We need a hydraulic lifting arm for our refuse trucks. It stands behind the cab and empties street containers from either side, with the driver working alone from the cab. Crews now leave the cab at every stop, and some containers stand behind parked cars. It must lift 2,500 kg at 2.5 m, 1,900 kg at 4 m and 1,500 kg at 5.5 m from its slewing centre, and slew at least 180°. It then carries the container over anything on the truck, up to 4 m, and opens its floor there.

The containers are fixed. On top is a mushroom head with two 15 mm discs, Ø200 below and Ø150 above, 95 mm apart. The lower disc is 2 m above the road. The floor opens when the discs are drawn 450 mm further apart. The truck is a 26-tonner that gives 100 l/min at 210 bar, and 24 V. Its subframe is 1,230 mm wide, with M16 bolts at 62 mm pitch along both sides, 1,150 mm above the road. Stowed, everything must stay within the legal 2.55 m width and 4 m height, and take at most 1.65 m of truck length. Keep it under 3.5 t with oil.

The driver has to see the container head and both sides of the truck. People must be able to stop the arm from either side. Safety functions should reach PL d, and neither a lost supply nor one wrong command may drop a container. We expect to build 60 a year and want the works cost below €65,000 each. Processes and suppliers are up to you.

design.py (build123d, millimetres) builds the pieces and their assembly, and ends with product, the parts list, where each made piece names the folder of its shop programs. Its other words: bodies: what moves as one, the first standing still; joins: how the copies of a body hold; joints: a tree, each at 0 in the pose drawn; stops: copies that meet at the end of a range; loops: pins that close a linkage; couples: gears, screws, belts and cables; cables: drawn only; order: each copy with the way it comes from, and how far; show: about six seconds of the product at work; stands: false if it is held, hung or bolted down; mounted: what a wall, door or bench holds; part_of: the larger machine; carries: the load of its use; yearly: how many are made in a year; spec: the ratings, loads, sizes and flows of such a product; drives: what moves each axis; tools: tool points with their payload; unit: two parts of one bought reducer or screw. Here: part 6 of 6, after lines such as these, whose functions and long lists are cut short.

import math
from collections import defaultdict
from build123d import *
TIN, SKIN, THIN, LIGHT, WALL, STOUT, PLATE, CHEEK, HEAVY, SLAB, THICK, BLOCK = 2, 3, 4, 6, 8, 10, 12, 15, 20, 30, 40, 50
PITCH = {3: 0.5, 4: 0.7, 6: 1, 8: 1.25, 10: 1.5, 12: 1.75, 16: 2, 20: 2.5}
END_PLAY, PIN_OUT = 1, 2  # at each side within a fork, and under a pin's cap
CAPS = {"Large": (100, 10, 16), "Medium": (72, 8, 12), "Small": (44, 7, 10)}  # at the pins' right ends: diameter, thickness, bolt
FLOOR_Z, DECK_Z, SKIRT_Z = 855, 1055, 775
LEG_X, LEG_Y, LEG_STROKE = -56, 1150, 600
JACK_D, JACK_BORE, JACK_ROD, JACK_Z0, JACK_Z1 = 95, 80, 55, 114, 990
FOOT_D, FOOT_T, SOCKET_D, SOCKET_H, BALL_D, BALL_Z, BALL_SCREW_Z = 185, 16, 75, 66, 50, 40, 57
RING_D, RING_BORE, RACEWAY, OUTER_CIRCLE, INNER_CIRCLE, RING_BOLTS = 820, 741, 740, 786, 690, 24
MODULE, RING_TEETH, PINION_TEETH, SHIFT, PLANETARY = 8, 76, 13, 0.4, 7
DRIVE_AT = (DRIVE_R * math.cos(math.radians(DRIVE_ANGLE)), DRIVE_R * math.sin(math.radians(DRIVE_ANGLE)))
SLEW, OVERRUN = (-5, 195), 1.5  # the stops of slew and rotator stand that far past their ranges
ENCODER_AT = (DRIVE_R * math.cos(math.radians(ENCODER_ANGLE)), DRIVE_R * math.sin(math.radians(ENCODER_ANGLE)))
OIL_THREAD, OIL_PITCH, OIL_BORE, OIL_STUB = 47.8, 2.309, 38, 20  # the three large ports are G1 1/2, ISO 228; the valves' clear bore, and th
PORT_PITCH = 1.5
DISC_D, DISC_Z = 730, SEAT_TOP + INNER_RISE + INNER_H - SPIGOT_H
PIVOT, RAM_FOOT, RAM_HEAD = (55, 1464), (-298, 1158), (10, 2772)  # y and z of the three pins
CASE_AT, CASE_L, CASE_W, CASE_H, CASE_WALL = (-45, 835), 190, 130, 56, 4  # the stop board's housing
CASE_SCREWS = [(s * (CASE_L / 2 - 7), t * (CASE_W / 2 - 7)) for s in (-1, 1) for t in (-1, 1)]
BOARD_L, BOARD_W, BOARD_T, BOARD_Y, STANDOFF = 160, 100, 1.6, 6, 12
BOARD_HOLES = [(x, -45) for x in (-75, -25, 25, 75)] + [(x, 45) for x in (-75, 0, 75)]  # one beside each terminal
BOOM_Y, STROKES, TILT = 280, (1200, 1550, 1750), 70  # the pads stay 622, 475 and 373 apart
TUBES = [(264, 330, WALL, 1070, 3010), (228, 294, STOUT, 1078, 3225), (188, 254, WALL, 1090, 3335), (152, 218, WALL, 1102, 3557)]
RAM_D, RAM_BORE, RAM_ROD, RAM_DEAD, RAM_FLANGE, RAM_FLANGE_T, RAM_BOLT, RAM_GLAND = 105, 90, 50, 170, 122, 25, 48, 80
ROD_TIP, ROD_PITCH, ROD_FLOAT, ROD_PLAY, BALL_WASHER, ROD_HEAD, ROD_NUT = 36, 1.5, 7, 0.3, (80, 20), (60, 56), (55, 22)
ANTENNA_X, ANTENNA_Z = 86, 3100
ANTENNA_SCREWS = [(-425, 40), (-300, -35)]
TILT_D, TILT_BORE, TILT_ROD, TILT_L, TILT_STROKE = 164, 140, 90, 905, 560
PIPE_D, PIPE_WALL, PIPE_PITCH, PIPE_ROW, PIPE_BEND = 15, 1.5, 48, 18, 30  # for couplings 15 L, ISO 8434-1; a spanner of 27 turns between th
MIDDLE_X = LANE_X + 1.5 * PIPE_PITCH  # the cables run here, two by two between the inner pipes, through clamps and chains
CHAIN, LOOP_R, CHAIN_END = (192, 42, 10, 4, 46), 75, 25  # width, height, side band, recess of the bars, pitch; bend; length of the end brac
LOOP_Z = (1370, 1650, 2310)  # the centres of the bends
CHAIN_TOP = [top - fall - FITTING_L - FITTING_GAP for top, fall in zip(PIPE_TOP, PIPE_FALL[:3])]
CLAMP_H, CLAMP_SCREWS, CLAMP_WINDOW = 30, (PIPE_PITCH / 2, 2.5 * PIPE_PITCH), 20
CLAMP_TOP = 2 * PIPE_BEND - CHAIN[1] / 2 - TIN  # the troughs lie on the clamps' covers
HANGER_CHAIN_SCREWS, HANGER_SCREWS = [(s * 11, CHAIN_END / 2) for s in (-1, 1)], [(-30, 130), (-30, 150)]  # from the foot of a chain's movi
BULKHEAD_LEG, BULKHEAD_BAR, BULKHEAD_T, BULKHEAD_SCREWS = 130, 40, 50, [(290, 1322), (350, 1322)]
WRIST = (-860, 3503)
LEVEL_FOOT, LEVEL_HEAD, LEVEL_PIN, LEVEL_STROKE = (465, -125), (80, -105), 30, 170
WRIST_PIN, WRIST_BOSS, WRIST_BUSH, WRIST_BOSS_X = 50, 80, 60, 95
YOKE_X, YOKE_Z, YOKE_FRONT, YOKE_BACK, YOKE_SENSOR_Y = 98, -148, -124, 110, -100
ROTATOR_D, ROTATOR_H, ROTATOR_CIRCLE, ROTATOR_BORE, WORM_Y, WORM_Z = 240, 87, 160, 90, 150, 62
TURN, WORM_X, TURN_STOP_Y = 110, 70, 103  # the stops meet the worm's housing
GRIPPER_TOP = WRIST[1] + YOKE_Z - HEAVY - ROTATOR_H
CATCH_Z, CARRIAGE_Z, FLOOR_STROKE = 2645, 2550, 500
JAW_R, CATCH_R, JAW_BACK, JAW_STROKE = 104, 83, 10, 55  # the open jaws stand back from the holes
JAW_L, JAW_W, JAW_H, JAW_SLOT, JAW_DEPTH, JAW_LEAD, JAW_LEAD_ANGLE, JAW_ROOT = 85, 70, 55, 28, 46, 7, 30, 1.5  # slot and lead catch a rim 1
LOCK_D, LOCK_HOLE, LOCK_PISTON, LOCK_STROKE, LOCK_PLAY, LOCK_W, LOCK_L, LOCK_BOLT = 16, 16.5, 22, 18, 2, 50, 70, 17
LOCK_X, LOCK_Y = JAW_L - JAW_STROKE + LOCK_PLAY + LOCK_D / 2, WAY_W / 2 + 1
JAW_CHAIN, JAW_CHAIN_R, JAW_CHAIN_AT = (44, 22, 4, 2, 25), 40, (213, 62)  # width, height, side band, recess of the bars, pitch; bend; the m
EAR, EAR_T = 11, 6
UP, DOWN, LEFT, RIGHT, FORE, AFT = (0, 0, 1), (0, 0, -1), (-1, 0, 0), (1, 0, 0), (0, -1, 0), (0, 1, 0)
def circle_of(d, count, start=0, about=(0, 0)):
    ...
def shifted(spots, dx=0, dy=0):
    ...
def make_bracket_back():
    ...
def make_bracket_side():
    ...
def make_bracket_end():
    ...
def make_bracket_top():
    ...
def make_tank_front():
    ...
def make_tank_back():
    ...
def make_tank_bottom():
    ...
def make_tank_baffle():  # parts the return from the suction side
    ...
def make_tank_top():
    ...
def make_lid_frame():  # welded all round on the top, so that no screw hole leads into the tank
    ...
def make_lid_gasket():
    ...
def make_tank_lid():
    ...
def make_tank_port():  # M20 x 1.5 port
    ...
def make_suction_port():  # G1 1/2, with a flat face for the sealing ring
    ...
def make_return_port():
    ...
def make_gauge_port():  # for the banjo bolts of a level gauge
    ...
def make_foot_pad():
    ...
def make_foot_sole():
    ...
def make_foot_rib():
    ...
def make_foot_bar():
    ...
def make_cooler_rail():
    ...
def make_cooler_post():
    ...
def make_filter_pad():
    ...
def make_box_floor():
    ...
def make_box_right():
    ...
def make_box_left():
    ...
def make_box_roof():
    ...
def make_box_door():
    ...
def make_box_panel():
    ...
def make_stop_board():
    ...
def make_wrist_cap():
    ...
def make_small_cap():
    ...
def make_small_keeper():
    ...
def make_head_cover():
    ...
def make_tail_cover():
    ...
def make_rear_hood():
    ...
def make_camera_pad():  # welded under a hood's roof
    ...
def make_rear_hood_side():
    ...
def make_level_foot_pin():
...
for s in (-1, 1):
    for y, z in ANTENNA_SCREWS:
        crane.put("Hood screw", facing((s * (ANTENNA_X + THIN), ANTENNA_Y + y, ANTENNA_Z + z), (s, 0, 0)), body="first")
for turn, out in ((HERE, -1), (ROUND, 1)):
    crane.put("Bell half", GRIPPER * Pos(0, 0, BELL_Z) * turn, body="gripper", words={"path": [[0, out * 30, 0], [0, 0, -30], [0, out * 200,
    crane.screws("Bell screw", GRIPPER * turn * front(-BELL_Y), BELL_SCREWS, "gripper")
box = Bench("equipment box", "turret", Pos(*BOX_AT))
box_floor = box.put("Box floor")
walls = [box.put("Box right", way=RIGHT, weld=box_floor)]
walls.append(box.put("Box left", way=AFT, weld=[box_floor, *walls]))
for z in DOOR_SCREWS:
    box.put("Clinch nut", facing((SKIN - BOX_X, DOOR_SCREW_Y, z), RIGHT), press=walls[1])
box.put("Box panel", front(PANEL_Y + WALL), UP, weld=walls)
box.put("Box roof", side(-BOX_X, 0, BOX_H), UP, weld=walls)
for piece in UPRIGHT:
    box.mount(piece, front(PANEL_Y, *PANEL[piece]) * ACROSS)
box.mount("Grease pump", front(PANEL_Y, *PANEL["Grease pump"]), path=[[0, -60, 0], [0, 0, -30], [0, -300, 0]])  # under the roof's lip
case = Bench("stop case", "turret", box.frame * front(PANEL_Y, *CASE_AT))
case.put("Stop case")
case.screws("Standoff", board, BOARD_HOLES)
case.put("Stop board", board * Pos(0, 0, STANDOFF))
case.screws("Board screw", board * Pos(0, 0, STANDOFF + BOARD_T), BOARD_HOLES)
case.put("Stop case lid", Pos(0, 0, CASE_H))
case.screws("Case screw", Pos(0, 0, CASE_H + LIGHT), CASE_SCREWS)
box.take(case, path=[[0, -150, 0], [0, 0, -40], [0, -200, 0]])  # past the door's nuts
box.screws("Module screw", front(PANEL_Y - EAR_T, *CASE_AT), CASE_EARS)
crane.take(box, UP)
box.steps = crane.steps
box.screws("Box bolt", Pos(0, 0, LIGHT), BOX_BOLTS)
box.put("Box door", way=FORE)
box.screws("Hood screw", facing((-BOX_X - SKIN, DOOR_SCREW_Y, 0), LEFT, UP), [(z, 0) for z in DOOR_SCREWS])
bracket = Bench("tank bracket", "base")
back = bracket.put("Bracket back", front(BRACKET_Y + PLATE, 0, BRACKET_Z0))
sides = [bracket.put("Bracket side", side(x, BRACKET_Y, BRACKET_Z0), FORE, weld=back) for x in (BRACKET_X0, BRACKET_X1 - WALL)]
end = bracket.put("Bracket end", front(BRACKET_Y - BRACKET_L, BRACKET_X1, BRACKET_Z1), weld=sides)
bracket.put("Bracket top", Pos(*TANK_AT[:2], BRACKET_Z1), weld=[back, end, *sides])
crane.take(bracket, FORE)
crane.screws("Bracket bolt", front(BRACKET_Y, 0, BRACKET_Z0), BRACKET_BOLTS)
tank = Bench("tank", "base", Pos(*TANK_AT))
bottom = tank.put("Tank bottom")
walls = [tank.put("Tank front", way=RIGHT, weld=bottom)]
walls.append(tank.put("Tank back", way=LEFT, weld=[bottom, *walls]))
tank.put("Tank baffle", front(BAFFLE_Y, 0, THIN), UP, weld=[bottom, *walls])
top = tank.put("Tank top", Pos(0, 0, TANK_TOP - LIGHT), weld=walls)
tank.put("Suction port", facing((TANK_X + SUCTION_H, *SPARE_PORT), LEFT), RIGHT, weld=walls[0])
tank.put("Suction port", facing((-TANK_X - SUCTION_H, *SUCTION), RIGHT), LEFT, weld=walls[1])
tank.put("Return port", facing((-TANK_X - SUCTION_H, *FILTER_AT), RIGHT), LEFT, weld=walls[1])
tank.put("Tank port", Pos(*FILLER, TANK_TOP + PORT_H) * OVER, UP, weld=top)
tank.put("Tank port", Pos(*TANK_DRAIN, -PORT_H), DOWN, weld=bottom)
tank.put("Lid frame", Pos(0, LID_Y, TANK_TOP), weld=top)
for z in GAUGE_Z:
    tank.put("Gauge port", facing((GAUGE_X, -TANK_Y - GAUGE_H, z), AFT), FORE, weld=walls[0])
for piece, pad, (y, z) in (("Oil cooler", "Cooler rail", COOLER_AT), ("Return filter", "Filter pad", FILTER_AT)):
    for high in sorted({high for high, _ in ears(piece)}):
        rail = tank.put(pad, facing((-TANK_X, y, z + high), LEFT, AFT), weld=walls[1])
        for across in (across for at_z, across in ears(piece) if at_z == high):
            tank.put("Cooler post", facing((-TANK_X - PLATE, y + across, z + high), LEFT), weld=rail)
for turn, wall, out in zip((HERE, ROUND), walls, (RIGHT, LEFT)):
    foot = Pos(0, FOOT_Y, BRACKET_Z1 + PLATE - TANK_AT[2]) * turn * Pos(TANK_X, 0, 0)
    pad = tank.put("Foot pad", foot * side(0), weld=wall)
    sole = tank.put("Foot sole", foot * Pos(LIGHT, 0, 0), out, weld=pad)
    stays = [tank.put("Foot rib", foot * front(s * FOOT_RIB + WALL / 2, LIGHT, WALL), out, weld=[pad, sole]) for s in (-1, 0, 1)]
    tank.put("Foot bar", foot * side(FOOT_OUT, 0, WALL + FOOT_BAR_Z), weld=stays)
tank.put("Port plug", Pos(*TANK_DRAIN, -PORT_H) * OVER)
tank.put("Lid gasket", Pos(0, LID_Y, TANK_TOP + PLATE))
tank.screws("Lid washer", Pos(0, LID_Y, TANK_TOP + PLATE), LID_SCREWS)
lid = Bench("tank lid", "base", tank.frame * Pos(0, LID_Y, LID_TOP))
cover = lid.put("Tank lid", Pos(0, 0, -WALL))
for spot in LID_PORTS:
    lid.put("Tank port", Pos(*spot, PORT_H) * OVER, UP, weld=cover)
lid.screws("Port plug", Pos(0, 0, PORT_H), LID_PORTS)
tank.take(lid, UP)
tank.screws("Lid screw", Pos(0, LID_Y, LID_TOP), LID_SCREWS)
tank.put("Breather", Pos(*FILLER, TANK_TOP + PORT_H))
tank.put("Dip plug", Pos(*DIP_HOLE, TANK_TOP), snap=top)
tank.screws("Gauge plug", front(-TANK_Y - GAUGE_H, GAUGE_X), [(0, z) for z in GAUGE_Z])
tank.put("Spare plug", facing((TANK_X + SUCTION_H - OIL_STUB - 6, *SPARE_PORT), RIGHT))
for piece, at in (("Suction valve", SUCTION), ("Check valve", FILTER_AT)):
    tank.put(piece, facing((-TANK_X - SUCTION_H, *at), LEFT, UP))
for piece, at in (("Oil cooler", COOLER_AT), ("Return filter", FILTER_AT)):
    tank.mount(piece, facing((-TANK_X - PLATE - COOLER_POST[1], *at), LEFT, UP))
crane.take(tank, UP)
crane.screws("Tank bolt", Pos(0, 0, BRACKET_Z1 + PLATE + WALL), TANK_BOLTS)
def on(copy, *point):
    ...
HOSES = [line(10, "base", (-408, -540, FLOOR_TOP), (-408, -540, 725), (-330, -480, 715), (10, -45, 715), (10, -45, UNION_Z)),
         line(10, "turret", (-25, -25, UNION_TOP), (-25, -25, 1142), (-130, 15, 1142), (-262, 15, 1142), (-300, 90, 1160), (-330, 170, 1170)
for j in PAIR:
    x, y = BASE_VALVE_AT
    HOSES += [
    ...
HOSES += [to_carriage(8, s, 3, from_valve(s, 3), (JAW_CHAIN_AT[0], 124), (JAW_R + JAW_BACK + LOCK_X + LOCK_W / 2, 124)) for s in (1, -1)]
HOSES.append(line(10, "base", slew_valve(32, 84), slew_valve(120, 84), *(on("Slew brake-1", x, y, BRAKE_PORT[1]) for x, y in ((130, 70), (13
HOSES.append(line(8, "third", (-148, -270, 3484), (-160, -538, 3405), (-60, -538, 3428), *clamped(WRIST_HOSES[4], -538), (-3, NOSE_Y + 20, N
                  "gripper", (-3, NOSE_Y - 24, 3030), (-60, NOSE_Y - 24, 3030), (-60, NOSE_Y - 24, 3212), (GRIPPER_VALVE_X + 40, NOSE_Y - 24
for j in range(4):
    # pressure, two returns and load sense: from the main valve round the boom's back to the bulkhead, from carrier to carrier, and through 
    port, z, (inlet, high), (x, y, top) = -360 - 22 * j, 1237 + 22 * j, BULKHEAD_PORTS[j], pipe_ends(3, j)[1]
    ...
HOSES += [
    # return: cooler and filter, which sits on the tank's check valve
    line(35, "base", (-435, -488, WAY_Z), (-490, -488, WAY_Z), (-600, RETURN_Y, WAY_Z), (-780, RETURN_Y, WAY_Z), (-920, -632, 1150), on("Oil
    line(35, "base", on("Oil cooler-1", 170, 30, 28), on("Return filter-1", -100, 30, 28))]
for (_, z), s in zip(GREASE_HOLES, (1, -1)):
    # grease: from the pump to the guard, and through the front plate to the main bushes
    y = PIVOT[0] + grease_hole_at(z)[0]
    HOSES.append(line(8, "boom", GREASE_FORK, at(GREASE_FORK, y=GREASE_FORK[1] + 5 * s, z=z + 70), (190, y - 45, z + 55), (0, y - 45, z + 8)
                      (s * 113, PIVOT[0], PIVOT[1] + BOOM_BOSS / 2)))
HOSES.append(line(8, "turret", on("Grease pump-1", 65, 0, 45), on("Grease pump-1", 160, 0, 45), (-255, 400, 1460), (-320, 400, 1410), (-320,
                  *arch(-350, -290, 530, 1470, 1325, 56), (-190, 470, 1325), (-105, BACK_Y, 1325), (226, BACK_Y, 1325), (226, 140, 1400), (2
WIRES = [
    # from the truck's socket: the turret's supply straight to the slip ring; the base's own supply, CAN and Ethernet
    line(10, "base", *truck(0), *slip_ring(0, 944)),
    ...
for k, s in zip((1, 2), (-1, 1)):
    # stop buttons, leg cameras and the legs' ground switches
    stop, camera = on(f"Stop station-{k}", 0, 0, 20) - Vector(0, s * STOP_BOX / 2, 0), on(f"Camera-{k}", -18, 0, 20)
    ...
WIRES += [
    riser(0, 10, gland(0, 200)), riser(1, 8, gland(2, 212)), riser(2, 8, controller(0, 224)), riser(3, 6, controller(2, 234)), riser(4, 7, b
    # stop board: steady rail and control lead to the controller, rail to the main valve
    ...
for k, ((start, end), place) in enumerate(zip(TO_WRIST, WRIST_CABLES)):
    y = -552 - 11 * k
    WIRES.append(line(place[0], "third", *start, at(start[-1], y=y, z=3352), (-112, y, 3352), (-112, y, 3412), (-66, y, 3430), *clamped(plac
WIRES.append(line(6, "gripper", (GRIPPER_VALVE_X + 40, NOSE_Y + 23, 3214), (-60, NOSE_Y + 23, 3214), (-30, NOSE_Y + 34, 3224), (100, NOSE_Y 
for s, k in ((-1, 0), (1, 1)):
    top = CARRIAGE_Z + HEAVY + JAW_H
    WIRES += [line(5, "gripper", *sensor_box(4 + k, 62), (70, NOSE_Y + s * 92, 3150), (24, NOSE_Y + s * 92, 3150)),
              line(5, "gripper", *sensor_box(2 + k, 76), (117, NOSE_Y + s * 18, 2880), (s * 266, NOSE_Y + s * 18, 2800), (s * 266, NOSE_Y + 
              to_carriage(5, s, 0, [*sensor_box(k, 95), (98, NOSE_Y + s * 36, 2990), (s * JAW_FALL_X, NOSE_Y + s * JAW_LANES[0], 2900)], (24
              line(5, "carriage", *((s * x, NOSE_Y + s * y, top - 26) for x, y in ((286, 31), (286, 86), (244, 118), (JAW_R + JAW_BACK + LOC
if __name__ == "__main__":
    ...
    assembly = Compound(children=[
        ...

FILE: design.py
        *[place * shape for shape in [make_guide_sleeve()] for place in AT["Guide sleeve"]],  # Guide sleeve
        *[place * shape for shape in [make_mushroom_stop()] for place in AT["Mushroom stop"]],  # Mushroom stop
        *[place * shape for shape in [make_gripper_post()] for place in AT["Gripper post"]],  # Gripper post
        *[place * shape for shape in [make_gripper_top()] for place in AT["Gripper top"]],  # Gripper top
        *[place * shape for shape in [make_rotator_stop()] for place in AT["Rotator stop"]],  # Rotator stop
        *[place * shape for shape in [make_camera_stay()] for place in AT["Camera stay"]],  # Camera stay
        *[place * shape for shape in [make_guide_bush()] for place in AT["Guide bush"]],  # Guide bush
        *[place * shape for shape in [make_rotator_housing()] for place in AT["Rotator housing"]],  # Rotator housing
        *[place * shape for shape in [make_rotator_output()] for place in AT["Rotator output"]],  # Rotator output
        *[place * shape for shape in [make_gripper_valve()] for place in AT["Gripper valve"]],  # Gripper valve
        *[place * shape for shape in [make_sensor_box()] for place in AT["Sensor box"]],  # Sensor box
        *[place * shape for shape in [make_jaw_barrel()] for place in AT["Jaw barrel"]],  # Jaw barrel
        *[place * shape for shape in [make_jaw_rod()] for place in AT["Jaw rod"]],  # Jaw rod
        *[place * shape for shape in [make_jaw()] for place in AT["Jaw"]],  # Jaw
        *[place * shape for shape in [make_jaw_guide()] for place in AT["Jaw guide"]],  # Jaw guide
        *[place * shape for shape in [make_floor_barrel()] for place in AT["Floor barrel"]],  # Floor barrel
        *[place * shape for shape in [make_floor_rod()] for place in AT["Floor rod"]],  # Floor rod
        *[place * shape for shape in [make_carriage()] for place in AT["Carriage"]],  # Carriage
        *[place * shape for shape in [make_funnel_plate()] for place in AT["Funnel plate"]],  # Funnel plate
        *[place * shape for shape in [make_guide_rod()] for place in AT["Guide rod"]],  # Guide rod
        *[place * shape for shape in [make_guide_socket()] for place in AT["Guide socket"]],  # Guide socket
        *[place * shape for shape in [make_catch_rib()] for place in AT["Catch rib"]],  # Catch rib
        *[place * shape for shape in [make_jaw_seat()] for place in AT["Jaw seat"]],  # Jaw seat
        *[place * shape for shape in [make_chain_sleeve()] for place in AT["Chain sleeve"]],  # Chain sleeve
        *[place * shape for shape in [make_chain_tab()] for place in AT["Chain tab"]],  # Chain tab
        *[place * shape for shape in [make_jaw_chain()] for place in AT["Jaw chain"]],  # Jaw chain
        *[place * shape for shape in [make_jaw_chain_leg()] for place in AT["Jaw chain leg"]],  # Jaw chain leg
        *[place * shape for shape in [make_lock_guide()] for place in AT["Lock guide"]],  # Lock guide
        *[place * shape for shape in [make_lock_barrel()] for place in AT["Lock barrel"]],  # Lock barrel
        *[place * shape for shape in [make_lock_rod()] for place in AT["Lock rod"]],  # Lock rod
        *[place * shape for shape in [make_yoke_plate()] for place in AT["Yoke plate"]],  # Yoke plate
        *[place * shape for shape in [make_yoke_cheek()] for place in AT["Yoke cheek"]],  # Yoke cheek
        *[place * shape for shape in [make_camera_lug()] for place in AT["Camera lug"]],  # Camera lug
        *[place * shape for shape in [make_level_barrel()] for place in AT["Level barrel"]],  # Level barrel
        *[place * shape for shape in [make_level_rod()] for place in AT["Level rod"]],  # Level rod
        *[place * shape for shape in [make_level_foot_pin()] for place in AT["Level foot pin"]],  # Level foot pin
        *[place * shape for shape in [make_small_keeper()] for place in AT["Small keeper"]],  # Small keeper
        *[place * shape for shape in [make_small_cap()] for place in AT["Small cap"]],  # Small cap
        *[place * shape for shape in [make_load_pin()] for place in AT["Load pin"]],  # Load pin
        *[place * shape for shape in [make_level_load_pin()] for place in AT["Level load pin"]],  # Level load pin
        *[place * shape for shape in [make_line_clamp()] for place in AT["Line clamp"]],  # Line clamp
        *[place * shape for shape in [make_hose_bushing()] for place in AT["Hose bushing"]],  # Hose bushing
        *[place * shape for shape in [make_wrist_cap()] for place in AT["Wrist cap"]],  # Wrist cap
        *[place * shape for shape in [make_head_valve()] for place in AT["Head valve"]],  # Head valve
        *[place * shape for shape in [make_wrist_hood()] for place in AT["Wrist hood"]],  # Wrist hood
        *[place * shape for shape in [make_wrist_hood_side()] for place in AT["Wrist hood side"]],  # Wrist hood side
        *[place * shape for shape in [make_camera_pad()] for place in AT["Camera pad"]],  # Camera pad
        *[place * shape for shape in [make_laser()] for place in AT["Laser"]],  # Laser
        *[place * shape for shape in [make_satellite_aerial()] for place in AT["Satellite aerial"]],  # Satellite aerial
        *[place * shape for shape in [make_side_hood()] for place in AT["Side hood"]],  # Side hood
        *[place * shape for shape in [make_hood_sleeve()] for place in AT["Hood sleeve"]],  # Hood sleeve
        *[place * shape for shape in [make_head_cover()] for place in AT["Head cover"]],  # Head cover
        *[place * shape for shape in [make_tail_cover()] for place in AT["Tail cover"]],  # Tail cover
        *[place * shape for shape in [make_rear_hood()] for place in AT["Rear hood"]],  # Rear hood
        *[place * shape for shape in [make_rear_hood_side()] for place in AT["Rear hood side"]],  # Rear hood side
        *[place * shape for shape in [make_tag_antenna()] for place in AT["Tag antenna"]],  # Tag antenna
        *[place * shape for shape in [make_bell_half()] for place in AT["Bell half"]],  # Bell half
        *[place * shape for shape in [make_box_floor()] for place in AT["Box floor"]],  # Box floor
        *[place * shape for shape in [make_box_right()] for place in AT["Box right"]],  # Box right
        *[place * shape for shape in [make_box_left()] for place in AT["Box left"]],  # Box left
        *[place * shape for shape in [make_box_panel()] for place in AT["Box panel"]],  # Box panel
        *[place * shape for shape in [make_box_roof()] for place in AT["Box roof"]],  # Box roof
        *[place * shape for shape in [make_main_valve()] for place in AT["Main valve"]],  # Main valve
        *[place * shape for shape in [make_controller()] for place in AT["Controller"]],  # Controller
        *[place * shape for shape in [make_grease_pump()] for place in AT["Grease pump"]],  # Grease pump
        *[place * shape for shape in [make_stop_case()] for place in AT["Stop case"]],  # Stop case
        *[place * shape for shape in [make_standoff()] for place in AT["Standoff"]],  # Standoff
        *[place * shape for shape in [make_stop_board()] for place in AT["Stop board"]],  # Stop board
        *[place * shape for shape in [make_stop_case_lid()] for place in AT["Stop case lid"]],  # Stop case lid
        *[place * shape for shape in [make_box_door()] for place in AT["Box door"]],  # Box door
        *[place * shape for shape in [make_bracket_back()] for place in AT["Bracket back"]],  # Bracket back
        *[place * shape for shape in [make_bracket_side()] for place in AT["Bracket side"]],  # Bracket side
        *[place * shape for shape in [make_bracket_end()] for place in AT["Bracket end"]],  # Bracket end
        *[place * shape for shape in [make_bracket_top()] for place in AT["Bracket top"]],  # Bracket top
        *[place * shape for shape in [make_tank_bottom()] for place in AT["Tank bottom"]],  # Tank bottom
        *[place * shape for shape in [make_tank_front()] for place in AT["Tank front"]],  # Tank front
        *[place * shape for shape in [make_tank_back()] for place in AT["Tank back"]],  # Tank back
        *[place * shape for shape in [make_tank_baffle()] for place in AT["Tank baffle"]],  # Tank baffle
        *[place * shape for shape in [make_tank_top()] for place in AT["Tank top"]],  # Tank top
        *[place * shape for shape in [make_suction_port()] for place in AT["Suction port"]],  # Suction port
        *[place * shape for shape in [make_return_port()] for place in AT["Return port"]],  # Return port
        *[place * shape for shape in [make_tank_port()] for place in AT["Tank port"]],  # Tank port
        *[place * shape for shape in [make_lid_frame()] for place in AT["Lid frame"]],  # Lid frame
        *[place * shape for shape in [make_gauge_port()] for place in AT["Gauge port"]],  # Gauge port
        *[place * shape for shape in [make_cooler_rail()] for place in AT["Cooler rail"]],  # Cooler rail
        *[place * shape for shape in [make_cooler_post()] for place in AT["Cooler post"]],  # Cooler post
        *[place * shape for shape in [make_filter_pad()] for place in AT["Filter pad"]],  # Filter pad
        *[place * shape for shape in [make_foot_pad()] for place in AT["Foot pad"]],  # Foot pad
        *[place * shape for shape in [make_foot_sole()] for place in AT["Foot sole"]],  # Foot sole
        *[place * shape for shape in [make_foot_rib()] for place in AT["Foot rib"]],  # Foot rib
        *[place * shape for shape in [make_foot_bar()] for place in AT["Foot bar"]],  # Foot bar
        *[place * shape for shape in [make_port_plug()] for place in AT["Port plug"]],  # Port plug
        *[place * shape for shape in [make_lid_gasket()] for place in AT["Lid gasket"]],  # Lid gasket
        *[place * shape for shape in [make_lid_washer()] for place in AT["Lid washer"]],  # Lid washer
        *[place * shape for shape in [make_tank_lid()] for place in AT["Tank lid"]],  # Tank lid
        *[place * shape for shape in [make_breather()] for place in AT["Breather"]],  # Breather
        *[place * shape for shape in [make_dip_plug()] for place in AT["Dip plug"]],  # Dip plug
        *[place * shape for shape in [make_gauge_plug()] for place in AT["Gauge plug"]],  # Gauge plug
        *[place * shape for shape in [make_spare_plug()] for place in AT["Spare plug"]],  # Spare plug
        *[place * shape for shape in [make_suction_valve()] for place in AT["Suction valve"]],  # Suction valve
        *[place * shape for shape in [make_check_valve()] for place in AT["Check valve"]],  # Check valve
        *[place * shape for shape in [make_oil_cooler()] for place in AT["Oil cooler"]],  # Oil cooler
        *[place * shape for shape in [make_return_filter()] for place in AT["Return filter"]],  # Return filter
        *[place * shape for shape in [screw("Valve screw")] for place in AT["Valve screw"]],  # Valve screw, thread lock
        *[place * shape for shape in [screw("Module screw")] for place in AT["Module screw"]],  # Module screw, thread lock
        *[place * shape for shape in [screw("Ring bolt")] for place in AT["Ring bolt"]],  # Ring bolt, thread lock
        *[place * shape for shape in [screw("Jack bolt")] for place in AT["Jack bolt"]],  # Jack bolt, thread lock
        *[place * shape for shape in [screw("Foot screw")] for place in AT["Foot screw"]],  # Foot screw, thread lock
        *[place * shape for shape in [screw("Stop screw")] for place in AT["Stop screw"]],  # Stop screw, thread lock
        *[place * shape for shape in [screw("Camera screw")] for place in AT["Camera screw"]],  # Camera screw, thread lock
        *[place * shape for shape in [screw("Drive bolt")] for place in AT["Drive bolt"]],  # Drive bolt, thread lock
        *[place * shape for shape in [screw("Union bolt")] for place in AT["Union bolt"]],  # Union bolt, thread lock
        *[place * shape for shape in [screw("Deck screw")] for place in AT["Deck screw"]],  # Deck screw, thread lock
        *[place * shape for shape in [screw("Cylinder bolt")] for place in AT["Cylinder bolt"]],  # Cylinder bolt, thread lock
        *[place * shape for shape in [screw("Large keeper bolt")] for place in AT["Large keeper bolt"]],  # Large keeper bolt, thread lock
        *[place * shape for shape in [screw("Large pin bolt")] for place in AT["Large pin bolt"]],  # Large pin bolt, thread lock
        *[place * shape for shape in [screw("Medium pin bolt")] for place in AT["Medium pin bolt"]],  # Medium pin bolt, thread lock
        *[place * shape for shape in [screw("Pipe screw")] for place in AT["Pipe screw"]],  # Pipe screw, thread lock
        *[place * shape for shape in [screw("Clamp screw")] for place in AT["Clamp screw"]],  # Clamp screw, thread lock
        *[place * shape for shape in [screw("Toe screw")] for place in AT["Toe screw"]],  # Toe screw, thread lock
        *[place * shape for shape in [screw("Rotator bolt")] for place in AT["Rotator bolt"]],  # Rotator bolt, thread lock
        *[place * shape for shape in [screw("Jaw guide bolt")] for place in AT["Jaw guide bolt"]],  # Jaw guide bolt, thread lock
        *[place * shape for shape in [screw("Jaw cylinder bolt")] for place in AT["Jaw cylinder bolt"]],  # Jaw cylinder bolt, thread lock
        *[place * shape for shape in [screw("Floor cylinder bolt")] for place in AT["Floor cylinder bolt"]],  # Floor cylinder bolt, thread lock
        *[place * shape for shape in [screw("Guide rod bolt")] for place in AT["Guide rod bolt"]],  # Guide rod bolt, thread lock
        *[place * shape for shape in [screw("Small keeper bolt")] for place in AT["Small keeper bolt"]],  # Small keeper bolt, thread lock
        *[place * shape for shape in [screw("Small pin bolt")] for place in AT["Small pin bolt"]],  # Small pin bolt, thread lock
        *[place * shape for shape in [screw("Key screw")] for place in AT["Key screw"]],  # Key screw, thread lock
        *[place * shape for shape in [screw("Hood screw")] for place in AT["Hood screw"]],  # Hood screw, thread lock
        *[place * shape for shape in [screw("Cover screw")] for place in AT["Cover screw"]],  # Cover screw, thread lock
        *[place * shape for shape in [screw("Bell screw")] for place in AT["Bell screw"]],  # Bell screw, thread lock
        *[place * shape for shape in [screw("Board screw")] for place in AT["Board screw"]],  # Board screw
        *[place * shape for shape in [screw("Case screw")] for place in AT["Case screw"]],  # Case screw
        *[place * shape for shape in [screw("Box bolt")] for place in AT["Box bolt"]],  # Box bolt, thread lock
        *[place * shape for shape in [screw("Bracket bolt")] for place in AT["Bracket bolt"]],  # Bracket bolt, thread lock
        *[place * shape for shape in [screw("Lid screw")] for place in AT["Lid screw"]],  # Lid screw, thread lock
        *[place * shape for shape in [screw("Tank bolt")] for place in AT["Tank bolt"]],  # Tank bolt, thread lock
    ])

# ================================================================ product
S355, SHAFT = "structural steel S355", "hardened shaft steel"
BLUE, RED, BLACK, ZINC, CHROME = "#27357f paint", "#c4161c paint", "#161618 paint", "zinc steel", "chrome"
MADE = {(S355, RED): ["Bell half"],
        ("structural steel S460MC", BLUE): ["Boom shell", "First shell", "First heel", "Second shell", "Third shell", "Boom collar", "First collar", "Second collar"],  # for the corners under the pads
        (S355, BLACK): ["Yoke plate", "Yoke cheek", "Wrist cap", "Small cap", "Gripper top", "Rotator stop", "Gripper post", "Catch plate", "Guide sleeve", "Mushroom stop",
                        "Catch rib", "Chain sleeve", "Chain tab", "Carriage", "Jaw seat", "Guide socket", "Funnel plate", "Camera lug", "Small keeper",
                        "Guard trough", "First trough", "Second trough", "Chain hanger"],
        (S355, CHROME): ["Foot"],
        (S355, ZINC): ["Jaw guide", "Lock guide"],
        (SHAFT, CHROME): ["Main pin", "Foot pin", "Level foot pin", "Guide rod"],
        ("alloy steel 42CrMo4", CHROME): ["Head pin"],  # the thinnest pin under the tilt cylinder's force: quenched and tempered right through
        ("alloy steel 42CrMo4", "blackened steel"): ["Jaw"],
        ("stainless steel 304", "stainless steel"): ["Guard pipe", "Long pipe", "Short pipe", "Head pipe", "Pad shim"],
        ("phosphor bronze", "bronze"): ["Main bush", "Wrist bush", "Guide bush"],
        ("PA6", "#e8e2cc plastic"): ["Mouth pad", "Tail pad", "Second tail pad"],
        ("PA12", BLUE): ["Side hood"],
        ("rubber NBR", "black rubber"): ["Lid gasket"],
        ("FR4", "green"): ["Stop board"]}  # all other made pieces are S355, painted blue


def thread(d, start, way, depth, male=False, pitch=None):
    return {"male": male, "d": d, "pitch": pitch or PITCH[d], "from": numbers(Vector(*start)), "to": numbers(Vector(*start) + Vector(*way) * depth)}


TILT_RAM = f"hydraulic cylinder {TILT_BORE}/{TILT_ROD} x {TILT_STROKE}, 210 bar, with bushed eyes, grease nipples, counterbalance valve and two pressure transducers"
LEVEL_RAM = f"hydraulic cylinder 63/35 x {LEVEL_STROKE}, 210 bar, with bushed eyes, grease nipples, holding and relief valves"
EXTENSION_RAMS = {f"{word} extension": (f"hydraulic cylinder {RAM_BORE}/{RAM_ROD} x {stroke}, 210 bar, with head flange, through-fed hollow rod, holding and sequence valves", stroke + RAM_DEAD)
                  for word, stroke in zip(("First", "Second", "Third"), STROKES)}
JACK = f"hydraulic stabiliser cylinder {JACK_BORE}/{JACK_ROD} x {LEG_STROKE}, 210 bar, with pilot check valves and ground switch"
FLOOR_RAM = f"hydraulic cylinder 50/30 x {FLOOR_STROKE}, 210 bar, with flanges, counterbalance valve and position encoder"
JAW_RAM = f"hydraulic block cylinder 25/16 x {JAW_STROKE}, 210 bar, with keying spigot and end switches"
LOCK_RAM = f"hydraulic locking cylinder {LOCK_PISTON}/{LOCK_D} x {LOCK_STROKE}, 210 bar, bolt shot by its own spring of 200 N and drawn from 30 bar, with end switch"
SLEW_RING = f"four-point ball slewing ring bearing {RING_D} x {RACEWAY}, {RING_TEETH} inner teeth of module {MODULE}, two centring bores, sealed"
SLEW_DRIVE = (f"planetary gearbox {PLANETARY}:1 with pinion, spring-applied disc brake 600 N m (released from 25 bar) and hydraulic orbital motor 160 cm3, "
              "with valve block: crossover relief valves 165 bar, brake release shuttle and delay throttle")
ROTATOR = "worm slewing drive 240, 44:1, with four-point bearing, hydraulic orbital motor 80 cm3 and encoder"
UNION = "hydraulic rotary union with three passages, 250 bar, and slip ring for two rails of 24 V 20 A, CAN, Ethernet and the stop channels"
ENCODER = f"absolute multi-turn slewing encoder with measuring pinion, {PINION_TEETH} teeth of module {MODULE}, CAN, 24 V 1 W"
CASE = f"die-cast housing {CASE_L} x {CASE_W} x {CASE_H + LIGHT} with sealed lid, breather and six cable glands M16, IP67"
CLAMP = f"two-part block clamp for four pipes of {PIPE_D} and a cable bundle, polypropylene with steel threaded sleeves"
CHAIN_LENGTHS = {chain: round(top - z + math.pi * LOOP_R + CHAIN_END) for (*_, chain), top, z in zip(RACKS, CHAIN_TOP, LOOP_Z)}
BOOM_CHAIN = f"energy chain {CHAIN[0]} x {CHAIN[1]} x {{}}, bend radius {LOOP_R}, with dividers, steel end brackets and strain relief, polyamide"
GRIPPER_CHAIN = f"energy chain {JAW_CHAIN[0]} x {JAW_CHAIN[1]}, bend radius {JAW_CHAIN_R}, with end links and strain relief, polyamide"
STOP = "emergency stop button, two channels, in a housing IP67"
OIL_END = thread(OIL_THREAD, (0, 0, 0), DOWN, OIL_STUB, True, OIL_PITCH)
# what it is, finish, grams, and its threads
BOUGHT = {"Tilt barrel": (TILT_RAM, BLUE, 88000), "Tilt rod": (TILT_RAM, CHROME, 58000),
          "Level barrel": (LEVEL_RAM, BLUE, 7000), "Level rod": (LEVEL_RAM, CHROME, 5000),
          **{f"{ram} barrel": (name, BLUE, 18 * length + 6000) for ram, (name, length) in EXTENSION_RAMS.items()},
          **{f"{ram} rod": (name, CHROME, 11 * length + 3000, thread(ROD_TIP, (0, 0, rod_end(k)[1]), UP, ROD_NUT[1], True, ROD_PITCH))
             for k, (ram, (name, length)) in enumerate(EXTENSION_RAMS.items())},
          "Ball washer": (f"spherical washer with wide conical seat DIN 6319 C and G for M{ROD_TIP}", "blackened steel", 600),
          "Rod head": (f"rod connection head M{ROD_TIP} x {ROD_PITCH} with two ports and locking screw", ZINC, 1100, thread(ROD_TIP, (0, 0, 0), UP, ROD_NUT[1], pitch=ROD_PITCH)),
          "Rod nut": (f"lock nut M{ROD_TIP} x {ROD_PITCH}", ZINC, 280, thread(ROD_TIP, (0, 0, 0), UP, ROD_NUT[1], pitch=ROD_PITCH)),
          "Grease nipple": ("grease nipple M6, DIN 71412 A, straight", ZINC, 3.1, thread(6, (0, 0, 0), DOWN, 5.5, True)),
          "Union body": (UNION, BLACK, 10000), "Union spindle": (UNION, "steel", 8000),
          "Jack barrel": (JACK, BLUE, 29000), "Jack rod": (JACK, CHROME, 18000),
          "Floor barrel": (FLOOR_RAM, BLACK, 6400), "Floor rod": (FLOOR_RAM, CHROME, 4500),
          "Jaw barrel": (JAW_RAM, ZINC, 1950), "Jaw rod": (JAW_RAM, CHROME, 190, thread(10, (JAW_L, 0, JAW_H / 2), LEFT, 14, True)),
          "Lock barrel": (LOCK_RAM, ZINC, 1350), "Lock rod": (LOCK_RAM, CHROME, 115),
          "Jaw chain": (GRIPPER_CHAIN, "black plastic", 270, *(thread(6, (x, JAW_CHAIN[0] / 2, z), FORE, WALL) for x, z in JAW_CHAIN_SCREWS[2:])),
          "Jaw chain leg": (GRIPPER_CHAIN, "black plastic", 150, *(thread(6, (x, JAW_CHAIN[0] / 2, z), FORE, WALL) for x, z in JAW_CHAIN_SCREWS[:2])),
          "Outer ring": (SLEW_RING, BLACK, 50000), "Toothed ring": (SLEW_RING, BLACK, 80000),
          "Slew gearbox": (SLEW_DRIVE, BLACK, 16000), "Slew pinion": (SLEW_DRIVE, "steel", 14000), "Slew brake": (SLEW_DRIVE, BLACK, 6500),
          "Slew motor": (SLEW_DRIVE, BLACK, 8200), "Slew rotor": (SLEW_DRIVE, "steel", 1800),
          "Rotator housing": (ROTATOR, BLACK, 26000, *(thread(12, (x, y, ROTATOR_H), DOWN, 22) for x, y in circle_of(ROTATOR_CIRCLE, 6))),
          "Rotator output": (ROTATOR, BLACK, 12000, *(thread(12, (x, y, 0), UP, 22) for x, y in circle_of(ROTATOR_CIRCLE, 6))),
          **{piece: (f"load measuring pin {d} x {2 * (YOKE_X + CHEEK)}, 50 kN, two axes with two channels each, CAN, 24 V 1 W, with grease ways", "stainless steel", grams,
                     thread(CAPS[size][2], (0, 0, YOKE_X + CHEEK + PIN_OUT), DOWN, 25)) for piece, d, size, grams in (("Load pin", WRIST_PIN, "Medium", 3700), ("Level load pin", LEVEL_PIN, "Small", 1400))},
          "Line clamp": ("split multiple clamp for five hoses and nine cables, polypropylene", "black plastic", 90),
          "Hose bushing": (f"push-in conduit bushing {ROTATOR_BORE}, ribbed, with round lip, polyamide", "black plastic", 40),
          "Base valve": ("hydraulic inlet block with dump valve and three sections, 24 V 90 W, CAN", "steel", 11000),
          "Main valve": ("load-sensing proportional valve bank, 100 l/min, 24 V 120 W, CAN", "steel", 32000),
          "Head valve": ("load-sensing proportional valve bank, 40 l/min, 24 V 60 W, CAN", "steel", 12000),
          "Gripper valve": ("load-sensing valve block with one proportional and three solenoid sections, pilot check valves, pressure reducer and relief valve 35 bar on the floor's opening side, 24 V 60 W, CAN", "aluminium", 3400),
          "Oil cooler": ("oil cooler with fan 24 V 100 W and thermostat", BLACK, 9000),
          "Return filter": ("return line filter 10 micron, 150 l/min, inlet G1 1/4, plug-on outlet", "aluminium", 2500),
          "Check valve": ("check valve G1 1/2, 0.5 bar, with sealing ring, and spigot with O-ring NBR", ZINC, 1600, OIL_END),
          "Suction valve": ("full-bore ball valve G1 1/2 with sealing ring, lockable lever and hose tail 42", "brass", 1100, OIL_END),
          "Spare plug": ("screw plug DIN 906 R1 1/2, with thread sealant", "blackened steel", 230, thread(OIL_THREAD, (0, 0, 0), UP, OIL_STUB, True, OIL_PITCH)),
          "Grease pump": ("central greasing pump 24 V 30 W", "black plastic", 2500),
          "Controller": ("safety controller for mobile machines, PL d, twelve M12 connectors, 24 V 10 W, CAN, IP67", "aluminium", 1200),
          "Camera switch": ("Ethernet switch with power over Ethernet, eight M12 ports, 24 V 5 W, IP67", "aluminium", 480),
          "Field node": ("CAN input and output module and junction box, twelve M12 connectors, 24 V 3 W, IP67", "black plastic", 520),
          "Sensor box": ("CAN input module, eight M12 connectors, 24 V 2 W, IP67", "black plastic", 260),
          "Slew encoder": (ENCODER, "aluminium", 1900), "Encoder pinion": (ENCODER, "black plastic", 550),
          "Stop case": (CASE, "aluminium", 900, *(thread(4, (*spot, CASE_H), DOWN, 14) for spot in CASE_SCREWS),
                        *(thread(3, (*spot, EAR_T), DOWN, EAR_T - 1) for spot in shifted(BOARD_HOLES, 0, BOARD_Y))),
          "Stop case lid": (CASE, "aluminium", 300),
          "Inclinometer": ("inclinometer (angle encoder), two channels, CAN, 24 V 1 W", "black plastic", 120),
          "Wire encoder": ("draw-wire encoder 6 m, two channels, CAN, 24 V 1 W", "aluminium", 1300),
          "Truck socket": ("heavy-duty connector, 24 V 30 A, CAN and Ethernet", "black plastic", 200),
          "Camera": ("network camera, 24 V 3 W, IP69K", "black plastic", 180), "Laser": ("laser pointer and range finder, 24 V 2 W", "black plastic", 130),
          "Tag antenna": ("UHF tag reader with antenna, 24 V 8 W", BLUE, 2200,
                          *(thread(6, (x, y, ANTENNA_X + s * ANTENNA_X), (0, 0, -s), 12) for x, y in ANTENNA_SCREWS for s in (-1, 1))),
          "Satellite aerial": ("satellite positioning aerial", "black plastic", 30, thread(6, (0, 0, 0), DOWN, 7, True)),
          "Stop station": (STOP, "yellow plastic", 220), "Stop button": (STOP, "red plastic", 25),
          "Pipe clamp": (CLAMP, "black plastic", 60), "Clamp cover": (CLAMP, "black plastic", 190, *(thread(6, (x, 0.25, 0), AFT, CLAMP_TOP - 0.25) for x in CLAMP_SCREWS)),
          **{chain: (BOOM_CHAIN.format(length), "black plastic", 2 * length) for chain, length in CHAIN_LENGTHS.items()},
          **{f"{chain} end": (BOOM_CHAIN.format(length), "black plastic", 150, *(thread(6, (HANGER_X - MIDDLE_X, LOOP_R + y, z), LEFT, 14) for y, z in HANGER_CHAIN_SCREWS))
             for chain, length in CHAIN_LENGTHS.items()},
          "Hose fitting": (f"straight union {PIPE_D} L, ISO 8434-1, with cutting ring and swivel hose end DN 12", ZINC, 160),
          "Bulkhead": (f"bulkhead manifold, 250 bar, with unions {PIPE_D} L for four pipes and four hoses, and test couplings", "black anodised aluminium", 5200,
                       *(thread(6, (x, 0, z), AFT, 16) for x, z in BULKHEAD_SCREWS)),
          "Port plug": ("screw plug DIN 908 M20 x 1.5 with sealing ring", BLUE, 45, thread(20, (0, 0, 0), DOWN, 14, True, PORT_PITCH)),
          "Breather": ("tank breather filter M20 x 1.5", BLUE, 60, thread(20, (0, 0, 0), DOWN, 14, True, PORT_PITCH)),
          "Gauge plug": ("screw plug M10 with sealing ring", "blackened steel", 9, thread(10, (0, 0, 0), DOWN, 8, True)),
          "Dip plug": ("blanking grommet 30, rubber NBR", "black rubber", 12),
          "Hood sleeve": ("flanged sleeve (compression limiter) for M6, 8.6 x 4", ZINC, 2), "Grommet": ("push-in grommet 18 x 9, rubber EPDM", "black rubber", 3),
          "Standoff": ("standoff M3 x 12, male and female", "brass", 2, thread(3, (0, 0, 0), DOWN, 4, True), thread(3, (0, 0, STANDOFF), DOWN, 7))}
STANDARD = {"Clinch nut": "CLINCH M6", "Lid washer": "ISO7089 M6"}
SAME = {"Wrist cap": "Medium cap", "Return port": "Suction port"}


def listed(piece):
    if piece in SCREWS:
        return {"bought": "{} M{}x{}".format(*SCREWS[piece]), **({"finish": RED} if piece == "Bell screw" else {})}
    if piece in STANDARD:
        return {"bought": STANDARD[piece]}
    if piece in BOUGHT:
        name, finish, grams, *threads = BOUGHT[piece]
        return {"bought": name, "finish": finish, "grams": grams, **({"threads": threads} if threads else {}), **({"material": name.split(", ")[-1]} if "rubber" in name else {})}
    material, finish = next((key for key, pieces in MADE.items() if piece in pieces), (S355, BLUE))
    return {"folder": SAME.get(piece, piece).lower().replace(" ", "_"), "material": material, "finish": finish}


def joint(name, kind, on, moves, at, axis, span=None, **words):
    return {"name": name, "type": kind, "on": on, "moves": moves, "at": numbers(at), "axis": numbers(Vector(*axis).normalized()), **({"range": span} if span else {}), **words}


def drive_of(name, fixed, moving, rated, peak, speed):
    return {"joint": name, "by": [fixed, moving], "rated": rated, "peak": peak, "speed": speed, "brake": not name.endswith("lock")}


STAGES = [("boom", "first"), ("first", "second"), ("second", "third")]
JAWS = [("right catch", "gripper", LEFT, CATCH_Z), ("left catch", "gripper", RIGHT, CATCH_Z), ("right jaw", "carriage", LEFT, CARRIAGE_Z), ("left jaw", "carriage", RIGHT, CARRIAGE_Z)]
LOCKS = [("right lock", "right jaw", 1), ("left lock", "left jaw", -1)]
LEVEL_FOOT_AT, LEVEL_HEAD_AT = ((0, WRIST[0] + y, WRIST[1] + z) for y, z in (LEVEL_FOOT, LEVEL_HEAD))
# slide, the cylinder that drives and stops it, its stroke, rated and peak newtons, speed
# The extension cylinders share one valve section, 80 l/min, and their sequence valves send them out in order, the stoutest first, and in the other way round.
SLIDES = [*((ram.lower(), ram, 1, stroke, 92000, 105000, 210) for ram, stroke in zip(EXTENSION_RAMS, STROKES)),
          *((name, "Jaw", k, JAW_STROKE, 8000, 10000, 40) for k, (name, *_) in enumerate(JAWS, 1)),
          *((f"{name} leg", "Jack", k, LEG_STROKE, 90000, 105000, 100) for k, name in enumerate(LEGS, 1)),
          *((name, "Lock", k, LOCK_STROKE, 200, 200, 90) for k, (name, *_) in enumerate(LOCKS, 1)),  # by their springs
          ("floor opening", "Floor", 1, FLOOR_STROKE, 30000, 33000, 150)]  # as it closes; the relief valve leaves 14000 to open

product = {
    "name": "Hydraulic waste container lifting arm (robotic truck crane)",
    "yearly": 60,
    "pieces": {full_name(piece): listed(piece) for piece in AT},
    "bodies": dict(BODIES),
    "joins": JOINS,
    "joints": [joint("slew", "hinge", "base", "turret", (0, 0, DISC_Z), UP, SLEW),
               joint("slew pinion", "hinge", "base", "pinion", (*DRIVE_AT, FLOOR_Z), UP),
               joint("encoder pinion", "hinge", "base", "encoder pinion", (*ENCODER_AT, FLOOR_Z), UP),
               joint("slew rotor", "hinge", "base", "rotor", (*DRIVE_AT, FLOOR_Z - 100), UP),
               joint("tilt", "hinge", "turret", "boom", (0, *PIVOT), RIGHT, [0, TILT]),
               joint("tilt cylinder", "hinge", "turret", "tilt barrel", (0, *RAM_FOOT), RIGHT, [-1, 70]),
               joint("tilt rod", "slide", "tilt barrel", "tilt rod", (0, *RAM_FOOT), TILT_WAY, [10 - TILT_STROKE, 10]),
               *(joint(f"{moves} extension", "slide", on, moves, (0, BOOM_Y, TUBES[k][4]), UP, [0, STROKES[k]]) for k, (on, moves) in enumerate(STAGES)),
               joint("level", "hinge", "third", "yoke", (0, *WRIST), LEFT, [-3, TILT + 2]),
               joint("level cylinder", "hinge", "third", "level barrel", LEVEL_FOOT_AT, RIGHT, [-10, 10]),
               joint("level rod", "slide", "level barrel", "level rod", LEVEL_FOOT_AT, LEVEL_WAY, [-8, LEVEL_STROKE - 8]),
               joint("rotator", "hinge", "yoke", "gripper", (0, WRIST[0], GRIPPER_TOP), UP, [-TURN, TURN]),
               joint("floor opening", "slide", "gripper", "carriage", (0, WRIST[0], CATCH_Z), DOWN, [0, FLOOR_STROKE]),
               *(joint(name, "slide", on, name, (-way[0] * (JAW_R + JAW_STROKE), WRIST[0], z + HEAVY + JAW_H / 2), way, [0, JAW_STROKE]) for name, on, way, z in JAWS),
               *(joint(name, "slide", "carriage", name, (s * (JAW_R + JAW_BACK + LOCK_X), WRIST[0] + s * LOCK_Y, CARRIAGE_Z + HEAVY + JAW_H / 2), (0, -s, 0), [0, LOCK_STROKE],
                       after={jaw: JAW_STROKE}) for name, jaw, s in LOCKS),
               *(joint(f"{name} leg", "slide", "base", f"{name} leg", (LEG_X, s * LEG_Y, JACK_Z0), DOWN, [0, LEG_STROKE]) for name, s in zip(LEGS, (-1, 1))),
               *(joint(f"{name} foot", "ball", f"{name} leg", f"{name} foot", (LEG_X, s * LEG_Y, BALL_Z), UP, [-8, 8], holds_by="load") for name, s in zip(LEGS, (-1, 1)))],
    "stops": [{"joint": name, "at": at, "between": [f"{ram} rod-{k}", f"{ram} barrel-{k}"]} for name, ram, k, stroke, *_ in SLIDES for at in (0, stroke)],
    "loops": [{"between": ["tilt rod", "boom"], "at": [0, *RAM_HEAD], "axis": RIGHT}, {"between": ["level rod", "yoke"], "at": LEVEL_HEAD_AT, "axis": RIGHT}],
    "couples": [{"follows": "slew pinion", "drive": "slew", "ratio": RING_TEETH / PINION_TEETH, "between": ["Slew pinion-1", "Toothed ring-1"]},
                {"follows": "encoder pinion", "drive": "slew", "ratio": RING_TEETH / PINION_TEETH, "between": ["Encoder pinion-1", "Toothed ring-1"]},
                {"follows": "slew rotor", "drive": "slew pinion", "ratio": PLANETARY, "between": ["Slew rotor-1", "Slew pinion-1"], "unit": True}],
    # The tilt cylinder's 323 kN act on a lever that grows from 0.29 m upright to 0.46 m leaning, where the load is; rated there
    "drives": [drive_of("slew", "Slew motor-1", "Slew rotor-1", 13000, 17000, 18), drive_of("tilt", "Tilt barrel-1", "Tilt rod-1", 130000, 150000, 8),
               drive_of("level", "Level barrel-1", "Level rod-1", 4000, 4300, 10), drive_of("rotator", "Rotator housing-1", "Rotator output-1", 1500, 2000, 35),
               *(drive_of(name, f"{ram} barrel-{k}", f"{ram} rod-{k}", *rating) for name, ram, k, _, *rating in SLIDES)],

    # The load chart: 2500 kg to 2.5 m, 1900 kg to 4 m, 1500 kg to 5.5 m. The whole stroke serves the lift over the truck; leaning, it would reach 6.4 m,
    #   and the controller stops it at 5.5 m, by two channels each of boom length and tilt, and limits the moment. The tool is rated for the chart's end, the jaws for its greatest load.
    # The yoke hangs on two load pins, at the wrist and at the levelling rod, each of which reads two axes twice. The safety controller adds their forces along the plumb line
    #   of the yoke's inclinometer: that is the load, wherever its centre lies. The tilt cylinder's two pressures give the moment a second time; if they disagree, it only lowers.
    # It lifts only with the legs down, the jaws shut and both lock bolts in, and ramps the rotator to 400 N m, so that the mushroom doesn't slip.
    # A jaw opens only after its lock's bolt is drawn, by a valve and an output of their own, and only at no load. One wrong command or stuck valve leaves the container held:
    #   the bolts bear the jaw cylinders' whole pull. The discs' seats take the side load when the slew stops.
    "tools": [{"on": "Carriage-1", "at": [0, WRIST[0], CARRIAGE_Z + HEAVY], "payload_kg": 1500}],
    "carries": [{"on": ["Jaw-3", "Jaw-4"], "newtons": 24500}],
    # Oil: the truck's load-sensing pump draws through the tank's ball valve and gives up to 100 l/min at 210 bar to the base valve (dump valve, legs, slew motor).
    #   A shuttle on the slew motor leads the higher of its two pressures to the brake, which falls in once the crossover valves have stopped the turret.
    #   P, T and load sense go through the rotary union to the main valve (tilt, telescope), over the carriers to the head valve (level, rotator; 40 l/min) and through
    #   the rotator to the gripper valve (jaws, locks, catches, floor); the return runs through cooler, filter and check valve.
    # 24 V from the truck socket, on two pairs of its contacts, each fused in the truck:
    #   Base, 7.5 A: the base node's power socket (M12 L, 16 A), and from it the cooler fan 4 A, the slew encoder, the legs' ground switches and the base's camera switch.
    #   Turret, 20 A: by 2 x 2.5 mm2 straight to the slip ring, and from it to the stop board (fuse 15 A), which gives four rails, each fused at 7.5 A:
    #     Steady, 4 A: the controller's power socket (M12 L), and from it the box's switch, grease pump, boom sensors, tag antenna and the head node, which feeds
    #       the head's switch, both load pins, rotator encoder, inclinometer, laser and aerial.
    #     Three valve rails, 8 A at once in all, each on 2 x 1.5 mm2 of its own: base valve with dump valve, 3.8 A; main valve, 5 A; head valve and gripper valve, 5 A.
    # Stop: both channels of the two buttons go, with test pulses, through the slip ring to the safety controller. It holds the board's two force-guided relays,
    #   which lie in series in every valve rail, reads their break contacts back, and closes them again only on a reset from the cab.
    #   Without the rails the oil is dumped, and the holding valves and the slew brake keep the load.
    # CAN: truck socket, base node (base valve), slip ring, controller (main valve, tilt pressures, boom sensors, antenna), head node, head valve, gripper valve, and the sensor box
    #   (end switches of jaws, locks and catches, encoders of the floor cylinders).
    # Ethernet, which also powers the cameras: truck socket, base switch (two leg cameras), slip ring, box switch (controller), head switch (five cameras).
    "cables": HOSES + WIRES,
    "order": crane.steps,
    "show": [{"move": {"near leg": 350, "far leg": 350}, "seconds": 0.6},
             {"move": {"tilt": 30, "level": 30, "first extension": STROKES[0]}, "seconds": 0.6},
             {"move": {"tilt": 50, "level": 50, "second extension": STROKES[1]}, "seconds": 0.6},
             {"move": {"tilt": 62, "level": 62, "third extension": 300, "rotator": 30}, "seconds": 0.5},
             {"move": {name: JAW_STROKE for name, *_ in JAWS}, "seconds": 0.3},
             {"move": {name: LOCK_STROKE for name, *_ in LOCKS}, "seconds": 0.2},
             {"move": {"tilt": 10, "level": 10, "slew": 90, "rotator": -60}, "seconds": 1.2},
             {"move": {"floor opening": FLOOR_STROKE}, "seconds": 0.6},
             {"move": {"floor opening": 0}, "seconds": 0.5},
             {"move": {"slew": 60, "third extension": 0}, "seconds": 0.3},
             {"move": {"slew": 20, "rotator": 0, "second extension": 0}, "seconds": 0.5},
             {"move": {"tilt": 0, "level": 0, "slew": 0, "first extension": 0}, "seconds": 0.6}],
    "stands": False, "mounted": ["Skirt-1", "Skirt-2"], "part_of": "refuse truck",
    "spec": {"grams": 2650000,
             "volts": 24,
             "loads": [{"in": "Tank lid-1", "bar": 0.1}, {"in": "Long pipe-1", "bar": 210}, {"in": "Short pipe-1", "bar": 210}],  # the tank breathes
             "flows": [{"of": "oil", "bar": 0.1, "in": numbers(on("Check valve-1", 0, 0, 90)), "out": numbers(on("Suction valve-1", 0, 0, 100)), "bore": 36},
                       {"of": "oil", "bar": 210, "in": numbers(Vector(pipe_ends(1, 0)[0]) + (0, 0, 5)), "out": numbers(Vector(pipe_ends(1, 0)[1]) + (0, 0, 5)), "bore": 11}]},
}
